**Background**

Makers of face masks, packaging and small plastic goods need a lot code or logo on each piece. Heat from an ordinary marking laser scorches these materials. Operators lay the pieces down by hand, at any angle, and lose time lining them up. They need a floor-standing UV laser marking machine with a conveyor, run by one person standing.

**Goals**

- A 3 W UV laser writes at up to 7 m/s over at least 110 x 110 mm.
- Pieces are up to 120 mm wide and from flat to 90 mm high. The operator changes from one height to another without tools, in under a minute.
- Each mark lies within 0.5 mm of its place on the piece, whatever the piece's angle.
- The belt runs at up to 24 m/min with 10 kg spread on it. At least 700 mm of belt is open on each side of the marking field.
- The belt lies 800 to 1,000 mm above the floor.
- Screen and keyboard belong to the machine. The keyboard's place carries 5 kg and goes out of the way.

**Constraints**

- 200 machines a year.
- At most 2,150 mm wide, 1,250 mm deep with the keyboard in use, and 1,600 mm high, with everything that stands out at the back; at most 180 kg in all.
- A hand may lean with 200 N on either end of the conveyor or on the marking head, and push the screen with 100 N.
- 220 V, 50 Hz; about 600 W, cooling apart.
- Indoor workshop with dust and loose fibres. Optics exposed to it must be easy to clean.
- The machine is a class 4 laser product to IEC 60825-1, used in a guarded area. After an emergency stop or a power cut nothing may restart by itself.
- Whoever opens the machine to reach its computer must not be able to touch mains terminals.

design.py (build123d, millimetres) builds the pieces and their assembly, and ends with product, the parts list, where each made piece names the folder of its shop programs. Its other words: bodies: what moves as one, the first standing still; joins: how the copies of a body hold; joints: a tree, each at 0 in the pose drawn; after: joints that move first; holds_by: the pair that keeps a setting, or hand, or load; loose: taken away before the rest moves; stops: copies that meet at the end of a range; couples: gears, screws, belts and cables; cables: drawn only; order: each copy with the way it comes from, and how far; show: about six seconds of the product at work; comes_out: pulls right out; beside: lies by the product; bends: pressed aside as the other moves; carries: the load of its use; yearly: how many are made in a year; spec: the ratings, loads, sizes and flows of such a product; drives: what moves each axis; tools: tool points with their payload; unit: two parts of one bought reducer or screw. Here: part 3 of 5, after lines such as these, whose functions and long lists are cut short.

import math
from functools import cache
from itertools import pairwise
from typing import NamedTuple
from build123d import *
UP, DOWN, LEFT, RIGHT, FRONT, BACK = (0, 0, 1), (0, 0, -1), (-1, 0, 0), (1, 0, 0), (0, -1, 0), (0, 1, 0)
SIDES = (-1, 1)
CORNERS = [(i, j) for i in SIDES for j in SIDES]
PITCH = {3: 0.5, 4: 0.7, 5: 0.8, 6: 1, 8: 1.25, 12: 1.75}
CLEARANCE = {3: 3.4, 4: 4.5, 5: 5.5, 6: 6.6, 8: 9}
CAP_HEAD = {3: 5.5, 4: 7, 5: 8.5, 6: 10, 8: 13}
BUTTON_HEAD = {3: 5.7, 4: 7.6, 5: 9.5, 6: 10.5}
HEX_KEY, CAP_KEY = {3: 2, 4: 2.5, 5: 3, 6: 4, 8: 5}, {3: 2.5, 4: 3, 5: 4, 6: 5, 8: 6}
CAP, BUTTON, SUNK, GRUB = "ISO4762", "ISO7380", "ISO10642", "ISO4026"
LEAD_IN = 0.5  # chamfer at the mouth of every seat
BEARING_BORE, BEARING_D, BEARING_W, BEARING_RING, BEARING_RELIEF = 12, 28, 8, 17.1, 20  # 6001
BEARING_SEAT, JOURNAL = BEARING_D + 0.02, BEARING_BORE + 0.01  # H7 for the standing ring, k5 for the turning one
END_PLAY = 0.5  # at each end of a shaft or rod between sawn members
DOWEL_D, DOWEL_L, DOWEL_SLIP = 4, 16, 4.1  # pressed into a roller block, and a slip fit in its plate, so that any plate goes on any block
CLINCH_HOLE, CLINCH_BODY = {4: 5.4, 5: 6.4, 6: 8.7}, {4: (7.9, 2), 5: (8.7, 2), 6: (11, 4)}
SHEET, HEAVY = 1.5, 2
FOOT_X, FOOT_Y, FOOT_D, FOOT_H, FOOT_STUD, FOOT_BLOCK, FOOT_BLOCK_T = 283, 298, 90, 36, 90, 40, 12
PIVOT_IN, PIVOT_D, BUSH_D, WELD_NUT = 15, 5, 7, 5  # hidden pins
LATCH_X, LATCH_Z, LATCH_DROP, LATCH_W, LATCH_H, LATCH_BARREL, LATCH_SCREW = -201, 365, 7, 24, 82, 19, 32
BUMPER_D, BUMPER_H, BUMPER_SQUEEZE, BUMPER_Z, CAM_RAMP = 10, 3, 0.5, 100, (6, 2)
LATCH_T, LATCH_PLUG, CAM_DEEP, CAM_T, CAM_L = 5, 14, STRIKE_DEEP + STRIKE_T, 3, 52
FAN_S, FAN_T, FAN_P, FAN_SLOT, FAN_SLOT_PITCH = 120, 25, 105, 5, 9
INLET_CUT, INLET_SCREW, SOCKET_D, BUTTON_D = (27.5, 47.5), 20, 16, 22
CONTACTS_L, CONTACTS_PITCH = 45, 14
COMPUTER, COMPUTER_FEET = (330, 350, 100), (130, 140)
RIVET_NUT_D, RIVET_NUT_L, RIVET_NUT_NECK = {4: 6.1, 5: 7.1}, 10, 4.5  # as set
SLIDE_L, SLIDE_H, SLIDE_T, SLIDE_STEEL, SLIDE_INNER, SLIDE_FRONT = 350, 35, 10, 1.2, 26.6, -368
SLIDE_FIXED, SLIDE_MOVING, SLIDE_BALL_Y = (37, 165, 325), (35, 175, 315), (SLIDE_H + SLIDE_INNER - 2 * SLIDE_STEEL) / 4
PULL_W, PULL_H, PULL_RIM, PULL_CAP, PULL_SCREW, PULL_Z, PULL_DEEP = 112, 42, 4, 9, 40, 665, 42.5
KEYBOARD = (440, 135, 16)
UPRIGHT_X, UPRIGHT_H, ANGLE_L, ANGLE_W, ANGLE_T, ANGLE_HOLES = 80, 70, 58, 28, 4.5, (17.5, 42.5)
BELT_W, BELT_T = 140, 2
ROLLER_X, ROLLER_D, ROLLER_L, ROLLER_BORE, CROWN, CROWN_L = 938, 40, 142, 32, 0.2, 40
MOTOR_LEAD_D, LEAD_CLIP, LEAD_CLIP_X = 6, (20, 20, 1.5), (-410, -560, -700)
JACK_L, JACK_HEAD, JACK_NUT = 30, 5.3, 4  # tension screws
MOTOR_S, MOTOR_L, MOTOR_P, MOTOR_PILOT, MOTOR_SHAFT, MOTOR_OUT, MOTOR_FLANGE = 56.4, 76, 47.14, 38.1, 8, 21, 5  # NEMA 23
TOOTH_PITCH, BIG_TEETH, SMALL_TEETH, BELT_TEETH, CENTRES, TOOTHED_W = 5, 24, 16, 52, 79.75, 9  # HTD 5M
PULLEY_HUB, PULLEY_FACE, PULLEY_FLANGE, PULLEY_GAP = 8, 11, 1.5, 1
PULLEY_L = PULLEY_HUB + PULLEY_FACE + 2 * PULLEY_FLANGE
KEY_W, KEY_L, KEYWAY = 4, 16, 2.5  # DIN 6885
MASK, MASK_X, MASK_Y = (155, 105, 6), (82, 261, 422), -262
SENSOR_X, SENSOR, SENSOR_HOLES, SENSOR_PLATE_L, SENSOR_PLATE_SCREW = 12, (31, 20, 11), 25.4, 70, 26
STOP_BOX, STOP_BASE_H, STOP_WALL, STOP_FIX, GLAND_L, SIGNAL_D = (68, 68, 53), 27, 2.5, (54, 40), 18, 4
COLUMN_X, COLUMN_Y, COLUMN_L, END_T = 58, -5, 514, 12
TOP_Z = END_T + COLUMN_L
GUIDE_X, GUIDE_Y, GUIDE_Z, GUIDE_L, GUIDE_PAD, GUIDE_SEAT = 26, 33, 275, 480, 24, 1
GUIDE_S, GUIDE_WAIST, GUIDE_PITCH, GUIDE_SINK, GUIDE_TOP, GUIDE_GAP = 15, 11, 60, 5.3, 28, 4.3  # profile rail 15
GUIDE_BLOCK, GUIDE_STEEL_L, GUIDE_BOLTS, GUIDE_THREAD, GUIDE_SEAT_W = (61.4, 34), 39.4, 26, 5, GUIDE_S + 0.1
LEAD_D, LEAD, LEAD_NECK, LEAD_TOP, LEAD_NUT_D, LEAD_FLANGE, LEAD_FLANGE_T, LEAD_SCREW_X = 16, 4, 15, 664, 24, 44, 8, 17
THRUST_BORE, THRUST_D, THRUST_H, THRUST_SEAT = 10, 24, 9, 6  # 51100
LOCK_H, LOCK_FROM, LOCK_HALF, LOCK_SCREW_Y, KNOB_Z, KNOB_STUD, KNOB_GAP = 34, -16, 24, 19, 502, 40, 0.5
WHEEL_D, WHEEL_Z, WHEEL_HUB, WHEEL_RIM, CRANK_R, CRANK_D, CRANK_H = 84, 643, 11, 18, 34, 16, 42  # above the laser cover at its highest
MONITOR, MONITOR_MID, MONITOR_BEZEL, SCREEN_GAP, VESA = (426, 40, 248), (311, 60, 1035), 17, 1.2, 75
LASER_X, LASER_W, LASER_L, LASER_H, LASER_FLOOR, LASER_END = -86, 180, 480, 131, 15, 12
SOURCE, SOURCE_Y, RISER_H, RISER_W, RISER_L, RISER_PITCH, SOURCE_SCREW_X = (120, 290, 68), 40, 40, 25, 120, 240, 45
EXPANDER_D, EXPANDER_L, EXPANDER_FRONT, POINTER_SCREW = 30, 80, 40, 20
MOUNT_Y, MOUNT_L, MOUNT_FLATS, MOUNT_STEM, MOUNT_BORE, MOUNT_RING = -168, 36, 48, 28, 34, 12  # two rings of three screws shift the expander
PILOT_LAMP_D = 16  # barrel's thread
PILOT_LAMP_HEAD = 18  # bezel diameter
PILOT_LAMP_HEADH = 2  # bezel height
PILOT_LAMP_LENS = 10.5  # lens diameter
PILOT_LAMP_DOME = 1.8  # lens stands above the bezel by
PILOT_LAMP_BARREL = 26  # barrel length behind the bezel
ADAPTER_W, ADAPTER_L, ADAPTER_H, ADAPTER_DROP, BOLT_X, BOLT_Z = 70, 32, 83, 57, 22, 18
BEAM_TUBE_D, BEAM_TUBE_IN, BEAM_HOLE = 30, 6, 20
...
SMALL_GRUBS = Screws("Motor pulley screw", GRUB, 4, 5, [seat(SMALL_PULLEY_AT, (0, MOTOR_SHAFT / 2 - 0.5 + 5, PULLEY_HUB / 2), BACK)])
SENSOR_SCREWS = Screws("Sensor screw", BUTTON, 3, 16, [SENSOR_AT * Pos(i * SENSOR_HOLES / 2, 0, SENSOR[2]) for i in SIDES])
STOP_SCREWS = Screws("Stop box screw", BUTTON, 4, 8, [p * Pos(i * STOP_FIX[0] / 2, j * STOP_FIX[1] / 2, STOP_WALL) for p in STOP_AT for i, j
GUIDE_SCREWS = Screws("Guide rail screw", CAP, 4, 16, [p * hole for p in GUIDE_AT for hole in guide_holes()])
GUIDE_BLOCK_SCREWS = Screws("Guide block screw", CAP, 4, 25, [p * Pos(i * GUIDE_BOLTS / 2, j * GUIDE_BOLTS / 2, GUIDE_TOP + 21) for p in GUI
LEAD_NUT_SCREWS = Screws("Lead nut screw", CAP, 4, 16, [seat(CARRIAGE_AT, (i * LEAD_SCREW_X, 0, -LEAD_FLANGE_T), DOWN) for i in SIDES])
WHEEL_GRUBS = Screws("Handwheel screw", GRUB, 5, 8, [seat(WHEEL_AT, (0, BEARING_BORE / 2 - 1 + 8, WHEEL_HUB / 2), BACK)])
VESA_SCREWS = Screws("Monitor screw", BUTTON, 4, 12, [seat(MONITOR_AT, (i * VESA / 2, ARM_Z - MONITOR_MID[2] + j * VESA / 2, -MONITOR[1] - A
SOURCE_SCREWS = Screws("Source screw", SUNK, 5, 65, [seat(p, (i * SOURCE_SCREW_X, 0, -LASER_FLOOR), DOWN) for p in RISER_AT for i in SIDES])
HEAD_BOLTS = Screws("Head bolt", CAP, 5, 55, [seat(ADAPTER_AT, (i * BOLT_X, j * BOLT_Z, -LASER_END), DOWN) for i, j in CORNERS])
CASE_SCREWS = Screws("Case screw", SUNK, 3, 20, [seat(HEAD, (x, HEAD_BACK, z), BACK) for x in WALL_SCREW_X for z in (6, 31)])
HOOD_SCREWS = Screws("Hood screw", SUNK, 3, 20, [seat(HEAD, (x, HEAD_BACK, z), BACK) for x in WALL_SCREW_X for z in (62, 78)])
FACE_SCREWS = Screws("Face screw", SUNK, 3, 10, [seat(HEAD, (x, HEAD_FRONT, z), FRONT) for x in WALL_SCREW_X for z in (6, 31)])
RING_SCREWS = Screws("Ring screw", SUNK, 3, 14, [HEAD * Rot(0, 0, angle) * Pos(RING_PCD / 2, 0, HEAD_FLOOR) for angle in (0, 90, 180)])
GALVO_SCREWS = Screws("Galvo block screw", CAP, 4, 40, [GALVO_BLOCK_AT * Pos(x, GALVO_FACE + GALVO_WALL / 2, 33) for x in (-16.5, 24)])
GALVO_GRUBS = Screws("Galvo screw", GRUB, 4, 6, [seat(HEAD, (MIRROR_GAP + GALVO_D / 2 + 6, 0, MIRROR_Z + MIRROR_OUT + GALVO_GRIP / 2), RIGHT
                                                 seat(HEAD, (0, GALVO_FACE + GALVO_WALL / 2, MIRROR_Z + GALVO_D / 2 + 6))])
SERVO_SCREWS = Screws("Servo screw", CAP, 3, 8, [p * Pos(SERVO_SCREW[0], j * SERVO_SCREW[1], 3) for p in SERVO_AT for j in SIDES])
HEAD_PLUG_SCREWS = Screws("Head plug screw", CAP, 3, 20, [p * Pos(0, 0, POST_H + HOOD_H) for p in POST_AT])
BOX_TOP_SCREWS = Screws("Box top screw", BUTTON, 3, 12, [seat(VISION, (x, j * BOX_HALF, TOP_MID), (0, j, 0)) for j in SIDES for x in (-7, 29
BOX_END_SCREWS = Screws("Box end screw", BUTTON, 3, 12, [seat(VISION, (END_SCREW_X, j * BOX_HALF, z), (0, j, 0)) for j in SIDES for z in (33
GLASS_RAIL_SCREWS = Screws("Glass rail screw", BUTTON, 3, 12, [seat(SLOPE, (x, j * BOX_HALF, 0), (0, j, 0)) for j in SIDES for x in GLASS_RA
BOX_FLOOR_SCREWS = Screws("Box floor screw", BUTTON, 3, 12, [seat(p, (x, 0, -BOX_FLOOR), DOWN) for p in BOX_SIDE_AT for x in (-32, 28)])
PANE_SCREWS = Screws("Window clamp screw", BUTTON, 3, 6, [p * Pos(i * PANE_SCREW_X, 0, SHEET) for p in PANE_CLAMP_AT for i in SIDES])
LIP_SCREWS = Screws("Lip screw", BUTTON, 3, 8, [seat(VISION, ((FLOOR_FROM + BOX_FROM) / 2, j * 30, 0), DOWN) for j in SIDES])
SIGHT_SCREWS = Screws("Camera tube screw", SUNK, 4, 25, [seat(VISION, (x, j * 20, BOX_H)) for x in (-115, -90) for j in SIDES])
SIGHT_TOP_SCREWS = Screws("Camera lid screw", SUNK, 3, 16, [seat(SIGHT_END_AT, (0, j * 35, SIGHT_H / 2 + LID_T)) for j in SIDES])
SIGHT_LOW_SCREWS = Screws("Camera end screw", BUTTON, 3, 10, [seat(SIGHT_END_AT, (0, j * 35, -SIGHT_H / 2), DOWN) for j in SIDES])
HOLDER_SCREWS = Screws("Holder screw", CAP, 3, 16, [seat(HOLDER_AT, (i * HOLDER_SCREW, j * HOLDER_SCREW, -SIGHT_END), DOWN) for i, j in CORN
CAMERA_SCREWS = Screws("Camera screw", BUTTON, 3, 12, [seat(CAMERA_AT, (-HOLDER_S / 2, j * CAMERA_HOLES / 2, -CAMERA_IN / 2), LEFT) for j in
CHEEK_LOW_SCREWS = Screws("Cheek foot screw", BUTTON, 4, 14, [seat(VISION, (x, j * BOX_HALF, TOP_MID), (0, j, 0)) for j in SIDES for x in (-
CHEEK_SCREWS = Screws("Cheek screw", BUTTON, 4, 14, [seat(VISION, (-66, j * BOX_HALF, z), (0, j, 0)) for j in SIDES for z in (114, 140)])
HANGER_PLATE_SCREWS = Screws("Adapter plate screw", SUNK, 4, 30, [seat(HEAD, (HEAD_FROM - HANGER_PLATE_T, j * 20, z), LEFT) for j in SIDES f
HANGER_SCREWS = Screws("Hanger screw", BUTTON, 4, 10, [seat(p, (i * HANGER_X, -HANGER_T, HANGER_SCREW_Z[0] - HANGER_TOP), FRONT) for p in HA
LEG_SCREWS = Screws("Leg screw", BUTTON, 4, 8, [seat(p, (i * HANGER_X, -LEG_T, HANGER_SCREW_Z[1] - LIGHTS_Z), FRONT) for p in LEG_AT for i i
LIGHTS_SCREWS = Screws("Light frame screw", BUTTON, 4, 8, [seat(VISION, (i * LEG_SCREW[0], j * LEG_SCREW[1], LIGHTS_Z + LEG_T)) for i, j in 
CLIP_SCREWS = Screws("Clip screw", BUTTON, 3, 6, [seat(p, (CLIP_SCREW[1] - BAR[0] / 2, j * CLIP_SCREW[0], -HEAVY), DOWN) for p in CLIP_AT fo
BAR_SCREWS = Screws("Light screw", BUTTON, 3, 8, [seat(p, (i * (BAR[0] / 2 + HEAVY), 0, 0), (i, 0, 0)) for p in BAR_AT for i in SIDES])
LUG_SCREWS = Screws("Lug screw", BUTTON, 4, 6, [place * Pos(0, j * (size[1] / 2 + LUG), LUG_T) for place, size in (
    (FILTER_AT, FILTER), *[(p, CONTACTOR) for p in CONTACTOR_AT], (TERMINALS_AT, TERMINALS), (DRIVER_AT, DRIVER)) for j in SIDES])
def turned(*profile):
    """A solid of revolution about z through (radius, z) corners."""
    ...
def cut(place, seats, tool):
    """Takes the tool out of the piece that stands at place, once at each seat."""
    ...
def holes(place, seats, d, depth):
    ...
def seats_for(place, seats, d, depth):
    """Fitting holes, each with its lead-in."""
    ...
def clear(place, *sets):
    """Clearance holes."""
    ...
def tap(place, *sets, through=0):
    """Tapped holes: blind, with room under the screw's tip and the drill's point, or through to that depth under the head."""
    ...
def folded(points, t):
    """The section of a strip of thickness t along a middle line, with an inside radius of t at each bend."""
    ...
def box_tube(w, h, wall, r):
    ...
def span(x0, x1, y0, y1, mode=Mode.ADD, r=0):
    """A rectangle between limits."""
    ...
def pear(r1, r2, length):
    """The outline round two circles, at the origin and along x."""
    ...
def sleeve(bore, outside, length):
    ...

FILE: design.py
def make_head_adapter():
    with BuildPart() as adapter:
        with BuildSketch():
            span(-ADAPTER_W / 2, ADAPTER_W / 2, -ADAPTER_DROP, ADAPTER_H - ADAPTER_DROP, r=3)
        extrude(amount=ADAPTER_L)
        seats_for(FLOOR, [Pos(0, 0, ADAPTER_L)], BEAM_TUBE_D, ADAPTER_L)
        clear(ADAPTER_AT, HEAD_BOLTS)
    return adapter.part


def make_beam_tube():
    """Lines up housing, adapter and head, and keeps dust out of the beam."""
    with BuildPart() as tube:
        add(sleeve(BEAM_HOLE, BEAM_TUBE_FIT, BEAM_TUBE_L))
        chamfer(tube.edges().filter_by(GeomType.CIRCLE).group_by(SortBy.RADIUS)[-1], LEAD_IN)
    return tube.part


# ---------------------------------------------------------------- scan head
def make_scanner_back():
    with BuildPart() as back:
        Box(HEAD_W, HEAD_REAR, HEAD_H, align=LOW)
        mouth = [seat(ADAPTER_AT, (0, 0, ADAPTER_L), DOWN)]
        seats_for(HEAD_BACK_AT, mouth, BEAM_TUBE_D, BEAM_TUBE_IN)
        holes(HEAD_BACK_AT, mouth, BEAM_HOLE, HEAD_REAR)
        with BuildSketch(Plane(HEAD_BACK_AT.inverse() * HEAD_SOCKET_AT)):
            RectangleRounded(*DSUB_CUT, 4.5)
        extrude(amount=-HEAD_REAR, mode=Mode.SUBTRACT)
        holes(HEAD_BACK_AT, POST_AT, HEAD_PLUG_SCREWS.d, DSUB[2] + HEAD_REAR)
        clear(HEAD_BACK_AT, CASE_SCREWS, HOOD_SCREWS)
        tap(HEAD_BACK_AT, HEAD_BOLTS, through=LASER_END + ADAPTER_L + HEAD_REAR)
    return back.part


def make_scanner_case():
    with BuildPart() as case:
        with BuildSketch(Plane.XZ.offset(HEAD_REAR - HEAD_BACK)):
            span(HEAD_FROM, HEAD_TO, 0, HEAD_SEAM)
            span(HEAD_FROM + HEAD_WALL, HEAD_TO - HEAD_WALL, HEAD_FLOOR, HEAD_SEAM, Mode.SUBTRACT)
        extrude(amount=HEAD_BACK - HEAD_REAR - HEAD_FRONT - FACE_T)
        with BuildSketch(Plane(HEAD.inverse() * FINS_AT)):
            RectangleRounded(FINS[1] + 3, FINS[2] + 3, 3.5)
        extrude(amount=FINS_SUNK, mode=Mode.SUBTRACT)
        seats_for(FLOOR, [seat(FLOOR, (0, 0, 0), DOWN)], RING_SPIGOT, HEAD_FLOOR)
        clear(HEAD, RING_SCREWS)
        tap(HEAD, CASE_SCREWS, FACE_SCREWS)
        tap(HEAD, GALVO_SCREWS, through=GALVO_SCREWS.length + 1)
        tap(HEAD, SERVO_SCREWS, through=HEAD_FLOOR + 3)
        tap(HEAD, HANGER_PLATE_SCREWS, through=HANGER_PLATE_T + HEAD_WALL)
    return case.part


def make_scanner_hood():
    rear, high = HEAD_BACK - HEAD_REAR, HEAD_H - HEAD_SEAM
    with BuildPart() as hood:
        with BuildSketch():
            span(HEAD_FROM, HEAD_TO, HEAD_FRONT, rear)
        extrude(amount=high)
        with BuildSketch():
            span(HEAD_FROM + HEAD_WALL, HEAD_TO - HEAD_WALL, HEAD_FRONT + HEAD_SKIN, HEAD_BACK, r=6.5)
        extrude(amount=high - HEAD_SKIN, mode=Mode.SUBTRACT)
        tap(HOOD_AT, HOOD_SCREWS)
    return hood.part


def make_scanner_face():
    with BuildPart() as face:
        Box(HEAD_W, HEAD_SEAM, FACE_T, align=LOW)
        clear(HEAD_FACE_AT, FACE_SCREWS)
    return face.part


def make_scanner_fins():
    high, length, width = FINS
    pitch = (width - 1.5) / (FIN_COUNT - 1)
    with BuildPart() as fins:
        with BuildSketch(Plane.YZ):
            span(-width / 2, width / 2, 0, high)
            with Locations((0, high)), GridLocations(pitch, 0, FIN_COUNT - 1, 1):
                Rectangle(pitch - 1.5, 2 * (high - 1.5), mode=Mode.SUBTRACT)
        extrude(amount=length / 2, both=True)
    return fins.part


def make_galvo_block():
    top = MIRROR_Z + MIRROR_OUT + GALVO_GRIP - HEAD_FLOOR
    knee, arm, reach = GALVO_FACE + GALVO_WALL, top - GALVO_ARM, GALVO_D / 2 + 5
    with BuildPart() as block:
        with BuildSketch(Plane.YZ.offset(GALVO_FROM)):
            Polygon((GALVO_FACE, 0), (knee, 0), (knee, arm), (reach, arm), (reach, top), (GALVO_FACE, top), align=None)
        extrude(amount=GALVO_TO - GALVO_FROM)
        fillet(block.edges().filter_by(Axis.X).sort_by_distance((0, knee, arm))[0], 6.5)
        seats_for(GALVO_BLOCK_AT, [seat(GALVO_AT[0], (0, 0, -GALVO_GRIP), DOWN)], GALVO_D, GALVO_ARM)
        seats_for(GALVO_BLOCK_AT, [seat(GALVO_AT[1], (0, 0, -GALVO_GRIP), DOWN)], GALVO_D, GALVO_GRIP)
        clear(GALVO_BLOCK_AT, GALVO_SCREWS)
        holes(GALVO_BLOCK_AT, [p * Pos(0, 0, top) for p in GALVO_SCREWS.seats], CAP_HEAD[GALVO_SCREWS.d] + 1.5, top)
        holes(GALVO_BLOCK_AT, [p * Pos(0, 0, 5) for p in GALVO_GRUBS.seats], GALVO_GRUBS.d, GALVO_GRUBS.length + 8)
        holes(GALVO_BLOCK_AT, [GALVO_GRUBS.seats[1] * Pos(0, 0, top + 5)], GALVO_GRUBS.d + 2.5, top)  # both are reached with the hood off
    return block.part


def make_lens_ring():
    r, thread, spigot, relief = RING_D / 2, LENS_THREAD / 2, RING_FIT / 2, -RING_FLANGE - 3
    with BuildPart() as ring:
        with BuildSketch(Plane.XZ):
            Polygon((RING_HOLE / 2, RING_LIP), (spigot - LEAD_IN, RING_LIP), (spigot, RING_LIP - LEAD_IN), (spigot, 0), (r, 0), (r, -RING_H), (thread, -RING_H), (thread, relief),
                    (thread + 0.25, relief), (thread + 0.25, -RING_FLANGE), (RING_HOLE / 2, -RING_FLANGE), align=None)
        revolve(axis=Axis.Z)
        tap(HEAD, RING_SCREWS, through=HEAD_FLOOR + RING_FLANGE)
    return ring.part


# ---------------------------------------------------------------- camera unit and lights
def make_box_side():
    with BuildPart() as side:
        with BuildSketch(Plane.XZ):
            span(BOX_FROM, BOX_TO, 0, BOX_H - BOX_FLOOR)
        extrude(amount=BOX_SIDE / 2, both=True)
        clear(BOX_SIDE_AT[0], BOX_TOP_SCREWS, BOX_END_SCREWS, GLASS_RAIL_SCREWS)
        tap(BOX_SIDE_AT[0], BOX_FLOOR_SCREWS, HANGER_SCREWS)
    return side.part


def make_box_top():
    with BuildPart() as top:
        with BuildSketch():
            span(TOP_FROM, BOX_TO, -BOX_IN, BOX_IN)
            Circle(TOP_HOLE / 2, mode=Mode.SUBTRACT)
        extrude(amount=BOX_TOP)
        clear(BOX_TOP_AT, SIGHT_SCREWS)
        tap(BOX_TOP_AT, BOX_TOP_SCREWS, CHEEK_LOW_SCREWS)
        holes(BOX_TOP_AT, UNIT_DOWEL_AT, UNIT_DOWEL_D, BOX_TOP)
    return top.part


def make_box_floor():
    with BuildPart() as floor:
        with BuildSketch():
            span(FLOOR_FROM, BOX_TO, -BOX_HALF, BOX_HALF)
            RectangleRounded(APERTURE, APERTURE, 4, mode=Mode.SUBTRACT)
        extrude(amount=BOX_FLOOR)
        with BuildSketch():
            with Locations((PANE_X, 0)):
                RectangleRounded(PANE[0] + 0.6, PANE[1] + 0.6, 4)
        extrude(amount=PANE_RECESS, mode=Mode.SUBTRACT)
        clear(VISION, BOX_FLOOR_SCREWS, LIP_SCREWS)
        tap(VISION, PANE_SCREWS, through=SHEET + BOX_FLOOR)
    return floor.part


def make_window_gasket():
    with BuildPart() as gasket:
        with BuildSketch():
            with Locations((PANE_X, 0)):
                RectangleRounded(*PANE[:2], 4)
            RectangleRounded(APERTURE, APERTURE, 4, mode=Mode.SUBTRACT)
        extrude(amount=GASKET_T)
    return gasket.part


def make_window_clamp():
    """Two keep the dust window in its recess; it comes out from below for cleaning."""
    with BuildPart() as clamp:
        with BuildSketch():
            span(-PANE_CLAMP[0] / 2, PANE_CLAMP[0] / 2, BOX_SIDE / 2 + 0.5 - PANE_CLAMP[1], BOX_SIDE / 2, r=2)
        extrude(amount=SHEET)
        clear(PANE_CLAMP_AT[0], PANE_SCREWS)
    return clamp.part


def make_box_end():
    with BuildPart() as end:
        with BuildSketch():
            span(-END_LEG, 0, -BOX_IN, BOX_IN)
            span(-2 * END_LEG, -END_WEB, BOX_SIDE - BOX_IN, BOX_IN - BOX_SIDE, Mode.SUBTRACT)
        extrude(amount=BOX_H - BOX_TOP - BOX_FLOOR)
        tap(BOX_END_AT, BOX_END_SCREWS)
    return end.part


def make_glass_rail():
    with BuildPart() as rail:
        Box(*GLASS_RAIL)
        tap(GLASS_RAIL_AT[0], GLASS_RAIL_SCREWS, through=BOX_SIDE + GLASS_RAIL[1])
    return rail.part


def make_camera_tube():
    with BuildPart() as tube:
        extrude(Plane.YZ * box_tube(2 * BOX_HALF, SIGHT_H, SIGHT_WALL, 1), amount=SIGHT_L / 2, both=True)
        clear(SIGHT_AT, SIGHT_SCREWS, SIGHT_TOP_SCREWS, SIGHT_LOW_SCREWS)
        tap(SIGHT_AT, LIP_SCREWS)
    return tube.part


def make_camera_lid():
    with BuildPart() as lid:
        Box(SIGHT_L, 2 * BOX_HALF, LID_T, align=LOW)
        clear(LID_AT, SIGHT_SCREWS, SIGHT_TOP_SCREWS)
    return lid.part


def make_camera_end():
    with BuildPart() as end:
        with BuildSketch(Plane.YZ):
            RectangleRounded(2 * (BOX_HALF - SIGHT_WALL) - 0.6, SIGHT_H - 2 * SIGHT_WALL - 0.1, 2)
        extrude(amount=SIGHT_END / 2, both=True)
        holes(SIGHT_END_AT, [HOLDER_AT], LENS_D + 2, SIGHT_END)
        clear(SIGHT_END_AT, HOLDER_SCREWS)
        tap(SIGHT_END_AT, SIGHT_TOP_SCREWS, SIGHT_LOW_SCREWS)
    return end.part


def make_camera_holder():
    """The camera's body is screwed flat against its web, and so can't roll."""
    with BuildPart() as holder:
        with BuildSketch():
            RectangleRounded(HOLDER_S, HOLDER_S, 2)
            span(-CAMERA_S / 2, HOLDER_S, -HOLDER_ROOM / 2, HOLDER_ROOM / 2, Mode.SUBTRACT)  # open at the back, for focus and iris
        extrude(amount=HOLDER_L)
        tap(HOLDER_AT, HOLDER_SCREWS)
        clear(HOLDER_AT, CAMERA_SCREWS)
    return holder.part


def make_cheek():
    with BuildPart() as cheek:
        with BuildSketch(Plane.XZ) as outline:
            Polygon(*CHEEK, align=None)
            fillet(outline.vertices().group_by(Axis.Y)[-1], 5)
        extrude(amount=BOX_SIDE / 2, both=True)
        clear(CHEEK_AT[0], CHEEK_LOW_SCREWS, CHEEK_SCREWS)
    return cheek.part


def make_adapter_plate():
    with BuildPart() as plate:
        Box(HANGER_PLATE_T, 2 * BOX_IN, HANGER_PLATE_H, align=LOW)
        clear(HANGER_PLATE_AT, HANGER_PLATE_SCREWS)
        tap(HANGER_PLATE_AT, CHEEK_SCREWS)
        r = UNIT_DOWEL_D / 2
        cut(HANGER_PLATE_AT, UNIT_DOWEL_AT[:1], turned((0, 0), (r, 0), (r, UNIT_DOWEL_DEEP), (0, UNIT_DOWEL_DEEP + 0.6 * r)))
        with BuildSketch():
            with Locations((0, UNIT_DOWEL_Y)):
                SlotOverall(*UNIT_SLOT, rotation=90)
        extrude(amount=UNIT_DOWEL_DEEP, mode=Mode.SUBTRACT)
    return plate.part


def make_hanger():
    with BuildPart() as hanger:
        with BuildSketch(Plane.XZ):
            span(-HANGER_W / 2, HANGER_W / 2, -HANGER_L, 0, r=5)
            with Locations(*[(i * HANGER_X, -10 - HANGER_SLOT / 2) for i in SIDES]):
                SlotCenterToCenter(HANGER_SLOT, CLEARANCE[HANGER_SCREWS.d], rotation=90, mode=Mode.SUBTRACT)
        extrude(amount=HANGER_T)
        tap(HANGER_AT[0], LEG_SCREWS)
    return hanger.part


def make_hanger_leg():
    with BuildPart() as leg:
        extrude(Plane.YZ * folded([(-LEG_T / 2, LEG_H), (-LEG_T / 2, LEG_T / 2), (-LEG_FOOT, LEG_T / 2)], LEG_T), amount=LEG_W / 2, both=True)
        with BuildSketch(Plane.XZ):
            with Locations(*[(i * HANGER_X, HANGER_SCREW_Z[1] - LIGHTS_Z + 2 - LEG_SLOT / 2) for i in SIDES]):
                SlotCenterToCenter(LEG_SLOT, CLEARANCE[LEG_SCREWS.d], rotation=90)
        extrude(amount=LEG_T, mode=Mode.SUBTRACT)
        clear(LEG_AT[0], LIGHTS_SCREWS)
    return leg.part

def make_light_frame():
    with BuildPart() as frame:
        with BuildSketch():
            for j in SIDES:
                span(-LIGHTS_S / 2, LIGHTS_S / 2, *sorted((j * LIGHTS_IN, j * LIGHTS_OUT)), r=4)
                span(*sorted((j * BAR[0] / 2, j * LIGHTS_OUT)), -LIGHTS_S / 2, LIGHTS_S / 2, r=4)
        extrude(amount=LIGHTS_T)
        tap(LIGHTS_AT, LIGHTS_SCREWS, CLIP_SCREWS)
    return frame.part


def make_light_clip():
    with BuildPart() as clip:
        extrude(Plane.XZ * folded([(HEAVY / 2, -CLIP_H), (HEAVY / 2, -HEAVY / 2), (LIGHTS_OUT - BAR[0] / 2, -HEAVY / 2)], HEAVY), amount=CLIP_L / 2, both=True)
        with BuildSketch(Plane.YZ):
            with Locations((0, BAR_Z - LIGHTS_Z + LIGHTS_T + CLIP_HOLE_PITCH[1] / 2)), GridLocations(*CLIP_HOLE_PITCH, 3, 2):
                Circle(CLEARANCE[BAR_SCREWS.d] / 2)
        extrude(amount=HEAVY, mode=Mode.SUBTRACT)
        clear(CLIP_AT[0], CLIP_SCREWS)
    return clip.part


# ---------------------------------------------------------------- standard parts
def hexagon(flats, z, height, mode=Mode.ADD):
    extrude(Pos(0, 0, z) * Face(Wire.make_polygon([Vector(flats / math.sqrt(3), 0).rotate(Axis.Z, 60 * k) for k in range(6)])), amount=height, dir=UP, mode=mode)


@cache
def make_screw(kind, d, length):
    r, tip, key = d / 2, 0.6 * PITCH[d], HEX_KEY[d]
    point = ((0, -length), (r - tip, -length), (r, tip - length))
    top = {CAP: d, BUTTON: 0.55 * d}.get(kind, 0)
    with BuildPart() as screw:
        if kind == CAP:
            head, key = CAP_HEAD[d] / 2, CAP_KEY[d]
            add(turned(*point, (r, 0), (head, 0), (head, 0.9 * d), (head - 0.1 * d, d), (0, d)))
        elif kind == BUTTON:
            head = BUTTON_HEAD[d] / 2
            with BuildSketch(Plane.XZ):
                with BuildLine():
                    Polyline((0.39 * d, top), (0, top), *point, (r, 0), (head, 0), (head, 0.08 * d))
                    RadiusArc((head, 0.08 * d), (0.39 * d, top), -head * 1.2)
                make_face()
            revolve(axis=Axis.Z)
        elif kind == SUNK:
            add(turned(*point, (r, r - 1.12 * d), (1.12 * d, 0), (0, 0)))
        else:
            key = d / 2
            add(turned(*point, (r, 0), (0, 0)))
        hexagon(key, top - 0.4 * d, d, Mode.SUBTRACT)
    return screw.part


def screw(screws):
    return make_screw(screws.kind, screws.d, screws.length)


def make_nut(d, flats, height):
    with BuildPart() as nut:
        hexagon(flats, 0, height)
        Cylinder(d / 2, height, align=LOW, mode=Mode.SUBTRACT)
    return nut.part


def make_lock_nut():  # ISO 7040 M5
    with BuildPart() as nut:
        add(make_nut(5, 8, 4.7))
        add(turned((2.5, 4.7), (3.75, 4.7), (3.2, 6.2), (2.5, 6.2)))
    return nut.part


def make_jack_screw():
    with BuildPart() as bolt:
        hexagon(13, 0, JACK_HEAD)
        Cylinder(8 / 2, JACK_L, align=HANG)
    return bolt.part


def make_clinch_nut(d=4):
    (body, high), shank = CLINCH_BODY[d], CLINCH_HOLE[d]
    return turned((d / 2, -0.9), (shank / 2, -0.9), (shank / 2, 0), (body / 2, 0), (body / 2, high), (d / 2, high))


def make_rivet_nut(d):
    r, bore = RIVET_NUT_D[d] / 2, d / 2
    return turned((bore + 0.3, 0), (r + LEAD_IN, 0), (r, -LEAD_IN), (r, -RIVET_NUT_L), (bore, -RIVET_NUT_L), (bore, -RIVET_NUT_NECK), (bore + 0.3, -RIVET_NUT_NECK))


def make_standoff(d, flats, height=STANDOFF):
    with BuildPart() as standoff:
        hexagon(flats, 0, height)
        Cylinder(d / 2, 2 * d, align=HANG)
        holes(FLOOR, [Pos(0, 0, height)], d, min(6, height - 0.5))
    return standoff.part


def make_slot_nut(length=7.8, threads=(0,)):
    with BuildPart() as nut:
        with BuildSketch(Plane.YZ):
            half = [(3.9, 1.6), (3.9, 0), (8, 0), (8, -2.5), (6.3, -4.2)]
            Polygon(*half, *[(-y, z) for y, z in half[::-1]], align=None)
        extrude(amount=length / 2, both=True)
        with Locations(*[(x, 0) for x in threads]):
            Cylinder(6 / 2, 10, mode=Mode.SUBTRACT)
    return nut.part


def make_corner_bracket():
    with BuildPart() as bracket:
        with BuildSketch(Plane.XZ):
            Polygon((0, 0), (ANGLE_L, 0), (ANGLE_L, 2 * ANGLE_T), (2 * ANGLE_T, ANGLE_L), (0, ANGLE_L), align=None)
        extrude(amount=ANGLE_W / 2, both=True)
        with BuildSketch(Plane.XZ):
            span(ANGLE_T, ANGLE_L, ANGLE_T, ANGLE_L)
        extrude(amount=ANGLE_W / 2 - 3, both=True, mode=Mode.SUBTRACT)
        holes(FLOOR, [p for u in ANGLE_HOLES for p in (Pos(u, 0, ANGLE_T), seat(FLOOR, (ANGLE_T, 0, u), RIGHT))], CLEARANCE[6], ANGLE_T)
    return bracket.part


def make_inner_ring():
    return sleeve(BEARING_BORE, BEARING_RING, BEARING_W)


def make_outer_ring():
    return sleeve(BEARING_RING + 0.1, BEARING_D, BEARING_W)


def make_dowel(d=DOWEL_D):
    r = d / 2
    return turned((0, 0), (r - 0.3, 0), (r, 0.6), (r, DOWEL_L - 0.6), (r - 0.3, DOWEL_L), (0, DOWEL_L))


# ---------------------------------------------------------------- bought for the cabinet
def make_foot():
    r = FOOT_D / 2
    with BuildPart() as foot:
        add(turned((0, 0), (r, 0), (r, FOOT_H / 2), (16, FOOT_H), (6, FOOT_H), (6, FOOT_H + FOOT_STUD), (0, FOOT_H + FOOT_STUD)))
        fillet(foot.edges().filter_by(GeomType.CIRCLE).group_by(SortBy.RADIUS)[-1], 4)
        hexagon(19, FOOT_H, 8)
    return foot.part


def make_door_bush():
    r, bore = (BUSH_D + 0.08) / 2, PIVOT_D / 2 + 0.05  # tight in its reamed hole
    return turned((bore, -4), (r, -4), (r, 0), (5.5, 0), (5.5, 1), (bore, 1))


def make_door_pin():
    with BuildPart() as pin:
        add(turned((0, -8), (PIVOT_D / 2 - LEAD_IN, -8), (PIVOT_D / 2, -7.5), (PIVOT_D / 2, -1), (3, -1), (3, WELD_NUT), (5, WELD_NUT), (5, WELD_NUT + 4), (0, WELD_NUT + 4)))
        hexagon(4, WELD_NUT + 1, 3, Mode.SUBTRACT)
    return pin.part


def make_door_bumper():
    return turned((0, 0), (BUMPER_D / 2, 0), (BUMPER_D / 2 - 0.8, -BUMPER_H), (0, -BUMPER_H))


def make_latch_body():
    with BuildPart() as body:
        with BuildSketch():
            with Locations((0, -LATCH_DROP)):
                RectangleRounded(LATCH_W, LATCH_H, 2)
        extrude(amount=LATCH_T)
        chamfer(body.edges().group_by(Axis.Z)[-1], 1)
        with BuildSketch(Plane.XY.offset(LATCH_T)):
            SlotOverall(40, LATCH_BARREL - 2, rotation=90)
        extrude(amount=-2, mode=Mode.SUBTRACT)
        with Locations((0, -28, LATCH_T)):
            Cylinder(5, 1.5, align=LOW)  # the keyhole's cover
        Cylinder(LATCH_BARREL / 2, CAM_DEEP - 0.3, align=HANG)
        Cylinder(LATCH_PLUG / 2 + 0.05, 2 * CAM_DEEP, mode=Mode.SUBTRACT)
        holes(LATCH_AT, LATCH_SCREWS.seats, LATCH_SCREWS.d, SHEET + LATCH_T - 0.7)
    return body.part


def make_latch_plug():
    with BuildPart() as plug:
        add(turned((0, -CAM_DEEP), (LATCH_PLUG / 2, -CAM_DEEP), (LATCH_PLUG / 2, LATCH_T - 1.9), (8, LATCH_T - 1.9), (8, LATCH_T + 3), (0, LATCH_T + 3)))
        with BuildSketch(Plane.XY.offset(LATCH_T + 3)):
            SlotOverall(24, 4, rotation=90)
        extrude(amount=14)
        with BuildSketch(Plane.XY.offset(-CAM_DEEP)):
            Rectangle(8, 8)
        extrude(amount=0.2 - CAM_T)
        holes(LATCH_AT, CAM_SCREWS.seats, CAM_SCREWS.d, CAM_SCREWS.length + 2)
    return plug.part


def make_latch_cam():
    """Its ramp rides up the strike and draws the door onto the bumpers."""
    with BuildPart() as cam:
        with BuildSketch():
            with Locations((-CAM_L / 2, 0)):
                SlotOverall(CAM_L, 18)
        extrude(amount=-CAM_T)
        top = cam.faces().sort_by(Axis.Z)[-1]
        chamfer(top.edges(), *CAM_RAMP, reference=top)
        with BuildSketch():
            with Locations((-9, 0)):
                SlotOverall(36, 18)
        extrude(amount=-CAM_T)
        Box(8.1, 8.1, CAM_T, align=HANG, mode=Mode.SUBTRACT)
    return cam.part


def make_fan():
    with BuildPart() as fan:
        with BuildSketch():
            RectangleRounded(FAN_S, FAN_S, 6)
            Circle(FAN_S / 2 - 2, mode=Mode.SUBTRACT)
            with GridLocations(FAN_P, FAN_P, 2, 2):
                Circle(CLEARANCE[FAN_SCREWS.d] / 2, mode=Mode.SUBTRACT)
        extrude(amount=FAN_T)
        Box(FAN_S - 2, 4, 3, align=LOW)
        Box(4, FAN_S - 2, 3, align=LOW)
        Cylinder(21, FAN_T - 2, align=LOW)
        with Locations(*[Rot(0, 0, k * 360 / 7) * Pos(36, 0, 14) * Rot(35, 0, 0) for k in range(7)]):
            Box(38, 24, 1.2)
    return fan.part


def make_mains_inlet():
    with BuildPart() as inlet:
        with BuildSketch():
            RectangleRounded(50, 58, 6)
        extrude(amount=3)
        with BuildSketch():
            RectangleRounded(INLET_CUT[0] - 0.5, INLET_CUT[1] - 0.5, 2.5)
        extrude(amount=-24)
        with Locations((0, -12, 3)):
            Box(24, 17, 18, align=HANG, mode=Mode.SUBTRACT)  # C14
        with Locations((0, 14, 3)):
            Box(19, 13, 4, align=LOW)  # the rocker
        with Locations((-7, -14, -15), (0, -10, -15), (7, -14, -15)):
            Box(2, 4, 15, align=LOW)
        with Locations(*[(x, -12, -24) for x in (-7, 0, 7)]):
            Box(0.8, 4.8, 8, align=HANG)
        clear(INLET_AT, INLET_SCREWS)
    return inlet.part


def make_socket(pins):
    r = SOCKET_D / 2
    with BuildPart() as socket:
        add(turned((0, -7.5), (r, -7.5), (r, -2.5), (9.5, -2.5), (9.5, 0), (r, 0), (r, 11.5), (6.6, 11.5), (6.6, 1), (0, 1)))
        with PolarLocations(3.8, pins):
            Cylinder(1, 22)
    return socket.part


def make_interlock_plug():
    """Bridges the remote interlock until a guard's switch takes its place."""
    r = SOCKET_D / 2
    return turned((r, 5.5), (r + 1.2, 5.5), (r + 1.2, 14), (7, 14), (7, 36), (0, 36), (0, 11.5), (r, 11.5))


def make_stop_button():
    r = BUTTON_D / 2
    with BuildPart() as button:
        add(turned((0, -14), (r, -14), (r, 0), (15, 0), (15, 12), (r, 12), (r, 24), (20, 26), (20, 39), (0, 39)))
        fillet(button.edges().sort_by(Axis.Z)[-1], 8)
    return button.part


def make_push_button():
    r = BUTTON_D / 2
    return turned((0, -14), (r, -14), (r, 0), (15, 0), (14, 11), (r, 11), (r, 10), (0, 10))


def make_key_switch():
    with BuildPart() as switch:
        add(make_push_button())
        with BuildSketch(Plane.YZ):
            span(-4, 4, 9, 24)
            span(-12, 12, 22, 42, r=7)
        extrude(amount=1, both=True)  # the key
    return switch.part


def make_contact_block():
    with BuildPart() as block:
        Cylinder(15, 14, align=HANG)
        Cylinder(BUTTON_D / 2, 14, align=HANG, mode=Mode.SUBTRACT)
        with Locations((0, 0, -14)):
            Box(30, 40, CONTACTS_L - 14, align=HANG)
        with Locations((0, 0, -CONTACTS_L)), GridLocations(0, 2 * CONTACTS_PITCH, 1, 2):
            Cylinder(3, 2, align=LOW, mode=Mode.SUBTRACT)  # the terminals
    return block.part


def make_computer():
    with BuildPart() as computer:
        with Locations((0, 0, 8)):
            Box(*COMPUTER, align=LOW)
        fillet(computer.edges().filter_by(Axis.Y), 3)
        with GridLocations(2 * COMPUTER_FEET[0], 2 * COMPUTER_FEET[1], 2, 2):
            Cylinder(10, 8, align=LOW)
        with BuildSketch(Plane.XZ.offset(COMPUTER[1] / 2)):
            with Locations((-70, 58)), GridLocations(10, 0, 14, 1):
                Rectangle(4, 60)
            with Locations((120, 58)):
                Circle(8)
        extrude(amount=-2, mode=Mode.SUBTRACT)
        holes(COMPUTER_AT, COMPUTER_SCREWS.seats, COMPUTER_SCREWS.d, COMPUTER_SCREWS.length + 2)
    return computer.part


def terminal(size, k):
    """The top of a supply's terminal, counted from its front edge."""
    length, width, height, end, count, pitch = size[:6]
    return (length - end) / 2, (k - (count - 1) / 2) * pitch, height - 10


def make_supply(size):
    length, width, height, end, count, pitch, d, depth, fixings = size
    with BuildPart() as supply:
        Box(length, width, height, align=LOW)
        with Locations(((length - end) / 2, 0, height)):
            Box(end, width - 3, 12, align=HANG, mode=Mode.SUBTRACT)
        with Locations(*[terminal(size, k) for k in range(count)]):
            Cylinder(3, 2, align=HANG)
        with Locations((-end / 2, 0, height)), GridLocations(10, 0, (length - 30) // 10, 1):
            Box(4, width - 24, 1, align=HANG, mode=Mode.SUBTRACT)  # vents
        holes(FLOOR, [seat(FLOOR, (*p, 0), DOWN) for p in fixings], d, depth)
    return supply.part


def make_lugged(size, terminals=()):
    """A case with a lug at each end and screw terminals on top."""
    with BuildPart() as unit:
        with BuildSketch():
            RectangleRounded(min(size[0], 30), size[1] + 4 * LUG, 4)
            with GridLocations(0, size[1] + 2 * LUG, 1, 2):
                Circle(CLEARANCE[LUG_SCREWS.d] / 2, mode=Mode.SUBTRACT)
        extrude(amount=LUG_T)
        Box(*size, align=LOW)
        with Locations(*[(*p, size[2]) for p in terminals]):
            Cylinder(2.5, 1.5, align=HANG, mode=Mode.SUBTRACT)
    return unit.part


def make_controller():
    with BuildPart() as card:
        with BuildSketch():
            Rectangle(*CONTROLLER)
            with Locations(*board_holes(CONTROLLER)):
                Circle(BOARD_HOLE / 2, mode=Mode.SUBTRACT)
        extrude(amount=BOARD_T)
        with Locations((0, 0, BOARD_T)):
            with Locations((-15, 0), (20, 5)):
                Box(22, 22, 2, align=LOW)
            with Locations(*CONTROLLER_PORTS):
                Box(16, 14, PORT_H, align=LOW)
    return card.part


def make_earth_stud():
    return turned((0, 0), (3.25, 0), (3.25, STUD_FLANGE), (STUD_D / 2, STUD_FLANGE), (STUD_D / 2, STUD_L), (0, STUD_L))


def make_earth_lug():
    with BuildPart() as lug:
        add(sleeve(5.3, 9.5, 1))
        with Locations((7, 0, 0)):
            Box(7, 4, 1, align=LOW)
        with Locations(Pos(LUG_L - 5, 0, 2.5) * Rot(0, 90, 0)):
            Cylinder(2.5, 10)
    return lug.part


def make_grommet(hole, wall, ways):
    """A rubber plug with a flange in front of the wall, a barb behind it, and a bore for each cable."""
    r = hole / 2
    with BuildPart() as grommet:
        add(turned((0, -wall - 2), (r - 0.3, -wall - 2), (r + 0.7, -wall), (r, -wall), (r, 0), (r + 3, 0), (r + 2, 3), (0, 3)))
        for x, y, d in ways:
            holes(FLOOR, [Pos(x, y, 3)], d, wall + 5)
    return grommet.part


def make_lead_clip(d):
    r = d / 2
    with BuildPart() as clip:
        with BuildSketch(Plane.YZ):
            with Locations((0, LEAD_CLIP[2] + r)):
                Circle(r + 1.2)
                Circle(r, mode=Mode.SUBTRACT)
                Rectangle(r, 2 * r, align=LOW[1:], mode=Mode.SUBTRACT)
        extrude(amount=5, both=True)
        Box(*LEAD_CLIP, align=LOW)
    return clip.part


def slide_channel(height, web, lip, back):
    """One rail of a ball slide, its edges turned over the balls."""
    inward = SLIDE_STEEL if lip > web else -SLIDE_STEEL
    with BuildPart() as rail:
        with BuildSketch(Plane.YZ):
            span(-height / 2, height / 2, *sorted((web, lip)))
            span(SLIDE_STEEL - height / 2, height / 2 - SLIDE_STEEL, *sorted((web + inward, lip)), Mode.SUBTRACT)
        extrude(amount=-back)
    return rail.part


def make_cabinet_rail():
    with BuildPart() as rail:
        add(slide_channel(SLIDE_H, 0, SLIDE_T - 0.8, SLIDE_L))
        with Locations(*[Pos(-49, j * SLIDE_BALL_Y, 5.8) * Rot(0, 90, 0) for j in SIDES]):
            Cylinder(2, SLIDE_L / 4)  # the rows of balls
        with Locations((SLIDE_STEEL / 2 - SLIDE_L, 0, 0)):
            Box(SLIDE_STEEL, SLIDE_H / 3, SLIDE_T - 2, align=LOW)
        holes(FLOOR, [Pos(-x, 0, SLIDE_STEEL) for x in SLIDE_FIXED], 4.3, SLIDE_STEEL)
    return rail.part


def make_drawer_rail():
    with BuildPart() as rail:
        add(slide_channel(SLIDE_INNER, SLIDE_T, 3.2, SLIDE_L - 3))
        with Locations(*[Pos(0, j * SLIDE_BALL_Y, 5.8) * Rot(0, 90, 0) for j in SIDES]):
            Cylinder(2.05, 2 * SLIDE_L, mode=Mode.SUBTRACT)
        holes(FLOOR, [Pos(-x, 0, SLIDE_T) for x in SLIDE_MOVING], 4.3, SLIDE_STEEL)
    return rail.part


def make_drawer_pull():
    w, h = PULL_W - 2 * PULL_RIM - 0.4, PULL_H - 2 * PULL_RIM - 0.4
    with BuildPart() as pull:
        with BuildSketch():
            RectangleRounded(PULL_W, PULL_H, 2)
        extrude(amount=2)
        with GridLocations(PULL_W - PULL_CAP, 0, 2, 1):
            Box(PULL_CAP, PULL_H, 3.5, align=LOW)  # the end caps
        Box(w, h, 24, align=HANG)
        with BuildSketch(Plane.YZ) as hollow:
            Polygon((2 - h / 2, 2), (2 - h / 2, -22), (h / 2 - 2, -22), (h / 2 - 2, -1), (4, -1), (4, 2), align=None)
            fillet(hollow.vertices().group_by(Axis.Y)[0], 8)
        extrude(amount=PULL_W / 2 - PULL_CAP, both=True, mode=Mode.SUBTRACT)
        with Locations((0, 0, -24)), GridLocations(2 * PULL_SCREW, 0, 2, 1):
            Cylinder(5, PULL_DEEP - 24, align=HANG)
        holes(PULL_AT, PULL_SCREWS.seats, PULL_SCREWS.d, PULL_SCREWS.length + 2)
    return pull.part


def make_keyboard():
    with BuildPart() as keyboard:
        with BuildSketch():
            RectangleRounded(*KEYBOARD[:2], 6)
        extrude(amount=KEYBOARD[2])
        with BuildSketch(Plane.XY.offset(KEYBOARD[2])):
            for x, columns in ((-68, 15), (110, 3), (180, 4)):
                with Locations((x, 0)), GridLocations(19, 19, columns, 6):
                    Rectangle(15, 15)
        extrude(amount=6)
    return keyboard.part


def make_mouse():
    with BuildPart() as mouse:
        with BuildSketch():
            SlotOverall(110, 60, rotation=90)
        extrude(amount=32)
        fillet(mouse.edges().group_by(Axis.Z)[-1], 24)
    return mouse.part


# ---------------------------------------------------------------- bought for the conveyor
def make_conveyor_belt():
    with BuildPart() as belt:
        with BuildSketch(Plane.XZ):
            SlotCenterToCenter(2 * ROLLER_X, ROLLER_D + 2 * BELT_T)
            SlotCenterToCenter(2 * ROLLER_X, ROLLER_D, mode=Mode.SUBTRACT)
        extrude(amount=BELT_W / 2, both=True)
    return belt.part


def make_motor():
    with BuildPart() as motor:
        with BuildSketch() as section:
            Rectangle(MOTOR_S, MOTOR_S)
            chamfer(section.vertices(), 3)
            with GridLocations(MOTOR_P, MOTOR_P, 2, 2):
                Circle(5.1 / 2, mode=Mode.SUBTRACT)
        extrude(amount=-MOTOR_L)
        with BuildSketch(Plane.XY.offset(-MOTOR_FLANGE)):
            with GridLocations(MOTOR_P + 10, MOTOR_P + 10, 2, 2):
                RectangleRounded(19.6, 19.6, 4.8)
        extrude(amount=-MOTOR_L, mode=Mode.SUBTRACT)
        Cylinder(MOTOR_PILOT / 2, 1.6, align=LOW)
        Cylinder(MOTOR_SHAFT / 2 + 0.05, 2 * MOTOR_L - 10, mode=Mode.SUBTRACT)
    return motor.part


def make_motor_shaft():
    with BuildPart() as shaft:
        add(turned((0, 5.1 - MOTOR_L), (MOTOR_SHAFT / 2, 5.1 - MOTOR_L), (MOTOR_SHAFT / 2, MOTOR_OUT), (0, MOTOR_OUT)))
        with Locations((0, MOTOR_SHAFT / 2, MOTOR_OUT)):
            Box(MOTOR_SHAFT, 1, 15, align=HANG, mode=Mode.SUBTRACT)  # the flat
    return shaft.part


def pitch_radius(teeth):
    return teeth * TOOTH_PITCH / (2 * math.pi)


def pulley(teeth, bore, hub, flange, screw_d):
    tips, face = pitch_radius(teeth) - 0.572, PULLEY_HUB + PULLEY_FLANGE
    with BuildPart() as wheel:
        add(turned((bore / 2, 0), (hub / 2, 0), (hub / 2, PULLEY_HUB), (flange / 2, PULLEY_HUB), (flange / 2, face), (tips, face), (tips, face + PULLEY_FACE),
                   (flange / 2, face + PULLEY_FACE), (flange / 2, PULLEY_L), (bore / 2, PULLEY_L)))
        with BuildSketch(Plane.XY.offset(face)):
            with PolarLocations(tips, teeth):
                SlotOverall(2 * 2.16, 3.25)
        extrude(amount=PULLEY_FACE, mode=Mode.SUBTRACT)
        holes(FLOOR, [seat(FLOOR, (0, hub / 2, PULLEY_HUB / 2), BACK)], screw_d, hub / 2)
    return wheel.part


def make_roller_pulley():
    with BuildPart() as wheel:
        add(pulley(BIG_TEETH, BEARING_BORE, 27, 42, BIG_GRUBS.d))
        with BuildSketch():
            span(0, BEARING_BORE / 2 + 1.8, -KEY_W / 2, KEY_W / 2)
        extrude(amount=PULLEY_L, mode=Mode.SUBTRACT)
    return wheel.part


def make_motor_pulley():
    return pulley(SMALL_TEETH, MOTOR_SHAFT, 17, 28, SMALL_GRUBS.d)


def on_belt(s, h):
    """The point s along the toothed belt from the top of the large pulley, and h outside its pitch line."""
    big, small, a = pitch_radius(BIG_TEETH), pitch_radius(SMALL_TEETH), math.radians(BELT_LEAN)
    wrap = small * (math.pi - 2 * a)
    if s < BELT_RUN:
        return (big + h) * math.sin(a) + s * math.cos(a), (big + h) * math.cos(a) - s * math.sin(a)
    if s < BELT_RUN + wrap:
        t = math.pi / 2 - a - (s - BELT_RUN) / small
        return CENTRES + (small + h) * math.cos(t), (small + h) * math.sin(t)
    s -= BELT_RUN + wrap
    if s < BELT_RUN:
        return CENTRES + (small + h) * math.sin(a) - s * math.cos(a), -(small + h) * math.cos(a) - s * math.sin(a)
    t = a - math.pi / 2 - (s - BELT_RUN) / big
    return (big + h) * math.cos(t), (big + h) * math.sin(t)


def make_toothed_belt():
    half = [(0.6, -2.45), (1.1, -2.05), (1.45, -1.3), (1.6, -0.572)]
    tooth = [(-u, h) for u, h in half[::-1]] + half
    with BuildPart() as belt:
        with BuildSketch():
            add(pear(pitch_radius(BIG_TEETH) + 1.17, pitch_radius(SMALL_TEETH) + 1.17, CENTRES))
            Polygon(*[on_belt((k + 0.5) * TOOTH_PITCH + u, h) for k in range(BELT_TEETH) for u, h in tooth], align=None, mode=Mode.SUBTRACT)
        extrude(amount=TOOTHED_W / 2, both=True)
    return belt.part


def make_key():
    with BuildPart() as key:
        with BuildSketch(Plane.YZ):
            SlotOverall(KEY_L, KEY_W, rotation=90)
        extrude(amount=KEY_W)
    return key.part


def make_part_sensor():
    """Looks across the belt, 3.5 above it."""
    with BuildPart() as sensor:
        Box(*SENSOR, align=LOW)
        fillet(sensor.edges().filter_by(Axis.Z), 1.5)
        with Locations((0, -SENSOR[1] / 2, SENSOR[2] / 2)):
            Box(18, 1, 7, mode=Mode.SUBTRACT)  # its window
        clear(SENSOR_AT, SENSOR_SCREWS)
    return sensor.part


def stop_shell(start, end):
    """One half of a stop station's box, closed at start and open at end."""
    way = math.copysign(1, end - start)
    with BuildPart() as shell:
        with BuildSketch(Plane.XY.offset(start)):
            RectangleRounded(*STOP_BOX[:2], 5)
        extrude(amount=end - start)
        with BuildSketch(Plane.XY.offset(start + way * STOP_WALL)):
            RectangleRounded(*[side - 2 * STOP_WALL for side in STOP_BOX[:2]], 5 - STOP_WALL)
        extrude(amount=end - start, mode=Mode.SUBTRACT)
    return shell.part


def make_stop_box():
    gland = seat(FLOOR, (STOP_BOX[0] / 2, 0, STOP_BASE_H / 2), RIGHT)
    with BuildPart() as box:
        add(stop_shell(0, STOP_BASE_H))
        with Locations(gland):
            add(turned((0, 0), (11, 0), (11, 4), (9.5, 4), (9.5, GLAND_L - 4), (6, GLAND_L), (0, GLAND_L)))
        holes(FLOOR, [gland * Pos(0, 0, GLAND_L)], SIGNAL_D, GLAND_L + STOP_WALL)
        clear(STOP_AT[0], STOP_SCREWS)
    return box.part


def make_stop_lid():
    with BuildPart() as lid:
        add(stop_shell(STOP_BOX[2], STOP_BASE_H))
        fillet(lid.edges().group_by(Axis.Z)[-1], 2)
        holes(FLOOR, [Pos(0, 0, STOP_BOX[2])], BUTTON_D + 0.3, STOP_WALL)
        holes(FLOOR, [Pos(i * (STOP_BOX[0] / 2 - 6.5), j * (STOP_BOX[1] / 2 - 6.5), STOP_BOX[2]) for i, j in CORNERS], 6, 1.5)  # its captive screws
    return lid.part


def make_mask():
    """A folded face mask, lying flat."""
    length, width, thick = MASK
    with BuildPart() as mask:
        with BuildSketch():
            with BuildLine():
                ThreePointArc((-length / 2, -10), (0, -width / 2), (length / 2, -10))
                Polyline((length / 2, -10), (length / 6, width / 2), (-length / 6, width / 2), (-length / 2, -10))
            make_face()
        extrude(amount=thick, taper=50)
    return mask.part


# ---------------------------------------------------------------- bought for the column
def guide_bar(length, play=0):
    """A profile rail's section along x, grown by the play."""
    side, waist = GUIDE_S / 2 + play, GUIDE_WAIST / 2 + play
    half = [(side, -play), (side, 6.8), (waist, 8.7), (waist, 10.2), (side, 12), (side, GUIDE_S - 0.8 + play), (side - 0.8, GUIDE_S + play)]
    with BuildPart() as bar:
        with BuildSketch(Plane.YZ):
            Polygon(*half, *[(-y, z) for y, z in half[::-1]], align=None)
        extrude(amount=length / 2, both=True)
    return bar.part


def make_guide_rail():
    with BuildPart() as rail:
        add(guide_bar(GUIDE_L))
        holes(FLOOR, guide_holes(), CLEARANCE[GUIDE_SCREWS.d], GUIDE_S)
        holes(FLOOR, [p * Pos(0, 0, GUIDE_SINK) for p in guide_holes()], CAP_HEAD[GUIDE_SCREWS.d] + 0.5, GUIDE_SINK)
    return rail.part


def make_guide_block():
    (length, width), high = GUIDE_BLOCK, GUIDE_TOP - GUIDE_GAP
    with BuildPart() as block:
        with Locations((0, 0, GUIDE_GAP)):
            Box(GUIDE_STEEL_L, width, high, align=LOW)
            Box(length, width - 1, high - 1.2, align=LOW)  # the end caps
        add(guide_bar(length, 0.05), mode=Mode.SUBTRACT)
        holes(FLOOR, [Pos(i * GUIDE_BOLTS / 2, j * GUIDE_BOLTS / 2, GUIDE_TOP) for i, j in CORNERS], GUIDE_BLOCK_SCREWS.d, GUIDE_THREAD)
    return block.part


def make_housing_washer():
    return sleeve(THRUST_BORE + 1, THRUST_D, THRUST_H / 2)


def make_shaft_washer():
    return sleeve(THRUST_BORE, THRUST_D - 0.5, THRUST_H / 2)


def make_lead_screw():
    """Sold cut to length, with its ends turned."""
    foot, shoulder, neck = END_T - THRUST_SEAT + 1, END_T - THRUST_SEAT + THRUST_H, TOP_Z - LOCK_H - 4
    with BuildPart() as lead:
        add(turned((0, foot), (THRUST_BORE / 2, foot), (THRUST_BORE / 2, shoulder), (LEAD_D / 2, shoulder), (LEAD_D / 2, neck), (LEAD_NECK / 2, neck),
                   (LEAD_NECK / 2, TOP_Z + END_PLAY), (JOURNAL / 2, TOP_Z + END_PLAY), (JOURNAL / 2, TOP_Z + END_T), (BEARING_BORE / 2 - 0.01, TOP_Z + END_T),
                   (BEARING_BORE / 2 - 0.01, LEAD_TOP), (0, LEAD_TOP)))
        with Locations((0, BEARING_BORE / 2, LEAD_TOP)):
            Box(BEARING_BORE, 2, LEAD_TOP - WHEEL_Z, align=HANG, mode=Mode.SUBTRACT)  # the flat
    return lead.part


def make_lead_nut():
    bore, body = LEAD_D / 2 + 0.05, LEAD_NUT_D / 2 - 0.03
    with BuildPart() as nut:
        add(turned((bore, -LEAD_FLANGE_T), (LEAD_FLANGE / 2, -LEAD_FLANGE_T), (LEAD_FLANGE / 2, 0), (body, 0), (body, 27), (bore, 27)))
        clear(CARRIAGE_AT, LEAD_NUT_SCREWS)
    return nut.part


def make_handwheel():
    r, top = WHEEL_D / 2, WHEEL_HUB + WHEEL_RIM
    with BuildPart() as wheel:
        add(turned((BEARING_BORE / 2, 0), (14, 0), (14, 2.5), (27, WHEEL_HUB - 3), (27, WHEEL_HUB), (r, WHEEL_HUB), (r, top), (r - 16, top), (r - 20, top - 6), (BEARING_BORE / 2, top - 6)))
        fillet(wheel.edges().filter_by(GeomType.CIRCLE).group_by(SortBy.RADIUS)[-1], 3)
        with Locations((CRANK_R, 0, top - 4)):
            add(turned((0, 0), (CRANK_D / 2 - 2, 0), (CRANK_D / 2 - 2, 6), (CRANK_D / 2 - 1, 6), (CRANK_D / 2, CRANK_H + 2), (CRANK_D / 2 - 2, CRANK_H + 4), (0, CRANK_H + 4)))
        holes(FLOOR, [seat(FLOOR, (0, 27, WHEEL_HUB / 2), BACK)], WHEEL_GRUBS.d, 27)
    return wheel.part


def make_lock_knob():
    with BuildPart() as knob:
        with BuildSketch(Plane.XY.offset(10)) as star:
            Circle(16)
            with PolarLocations(18, 7):
                Circle(4.8, mode=Mode.SUBTRACT)
            fillet(star.vertices(), 2)
        extrude(amount=11)
        chamfer(knob.edges().group_by(Axis.Z)[-1], 1.5)
        Cylinder(6, 10, align=LOW)
    return knob.part


def make_lock_stud():
    return turned((0, -KNOB_STUD), (2.4, -KNOB_STUD), (3, 0.6 - KNOB_STUD), (3, 0), (0, 0))


def make_monitor():
    w, deep, h = MONITOR
    with BuildPart() as case:
        with BuildSketch():
            RectangleRounded(w, h, 3)
        extrude(amount=-16)
        with BuildSketch(Plane.XY.offset(-16)):
            RectangleRounded(w - 40, h - 20, 20)
        extrude(amount=16 - deep, taper=25)
        Box(w - 2 * MONITOR_BEZEL, h - 2 * MONITOR_BEZEL, 4, align=HANG, mode=Mode.SUBTRACT)
        holes(MONITOR_AT, VESA_SCREWS.seats, VESA_SCREWS.d, VESA_SCREWS.length + 2)  # VESA 75
    return case.part


def make_screen():
    with BuildPart() as screen:
        with Locations((0, 0, -4)):
            Box(MONITOR[0] - 2 * (MONITOR_BEZEL + SCREEN_GAP), MONITOR[2] - 2 * (MONITOR_BEZEL + SCREEN_GAP), 1, align=LOW)
    return screen.part


# ---------------------------------------------------------------- bought optics
def hose_fitting():
    """A nipple with the union nut that clamps the hose on it."""
    with BuildPart() as fitting:
        Cylinder(HOSE_D / 2, FITTING_L, align=LOW)
        hexagon(HOSE_D + 5, FITTING_L / 2, FITTING_L / 2)
    return fitting.part

def make_laser_source():
    with BuildPart() as source:
        Box(*SOURCE, align=LOW)
        chamfer(source.edges().filter_by(Axis.Y).group_by(Axis.Z)[-1], 4)
        holes(SOURCE_AT, [seat(LASER, (AXIS_X, SOURCE_Y - SOURCE[1] / 2, AXIS_Z), FRONT)], 12, 5)  # the beam leaves here
        with Locations(*[SOURCE_AT.inverse() * p for p in FITTING_AT]):
            add(hose_fitting())
        with Locations(SOURCE_AT.inverse() * SOURCE_PLUG_AT):
            Box(30, 24, 6, align=LOW)
        holes(SOURCE_AT, SOURCE_SCREWS.seats, SOURCE_SCREWS.d, SOURCE_SCREWS.length + 2)
    return source.part


def make_beam_expander():
    r, collar = EXPANDER_D / 2, MOUNT_L / 2 + 1
    front, back = collar - EXPANDER_FRONT, collar - EXPANDER_FRONT + EXPANDER_L
    return turned((0, front + 2), (11, front + 2), (11, front), (r, front), (r, collar), (r + 3, collar), (r + 3, collar + 20), (11, collar + 20), (11, back), (5, back), (5, back - 2), (0, back - 2))


def make_pilot_lamp_bezel():
    with BuildPart() as bezel:
        Cylinder(PILOT_LAMP_HEAD / 2, PILOT_LAMP_HEADH, align=(Align.CENTER, Align.CENTER, Align.MIN))
        chamfer(bezel.edges().group_by(Axis.Z)[-1], 0.35 * PILOT_LAMP_HEADH)
        Cylinder(PILOT_LAMP_D / 2, PILOT_LAMP_BARREL, align=(Align.CENTER, Align.CENTER, Align.MAX))
        chamfer(bezel.edges().group_by(Axis.Z)[0], 0.4)
        with Locations((0, 0, PILOT_LAMP_HEADH)):
            Cylinder(PILOT_LAMP_LENS / 2, PILOT_LAMP_HEADH + 2, align=(Align.CENTER, Align.CENTER, Align.MAX), mode=Mode.SUBTRACT)
    return bezel.part


def make_pilot_lamp_lens():
    with BuildPart() as lens:
        with Locations((0, 0, -2)):
            Cylinder(PILOT_LAMP_LENS / 2 - 0.03, PILOT_LAMP_HEADH + PILOT_LAMP_DOME + 2, align=(Align.CENTER, Align.CENTER, Align.MIN))
        fillet(lens.edges().group_by(Axis.Z)[-1], 0.95 * PILOT_LAMP_DOME)
    return lens.part
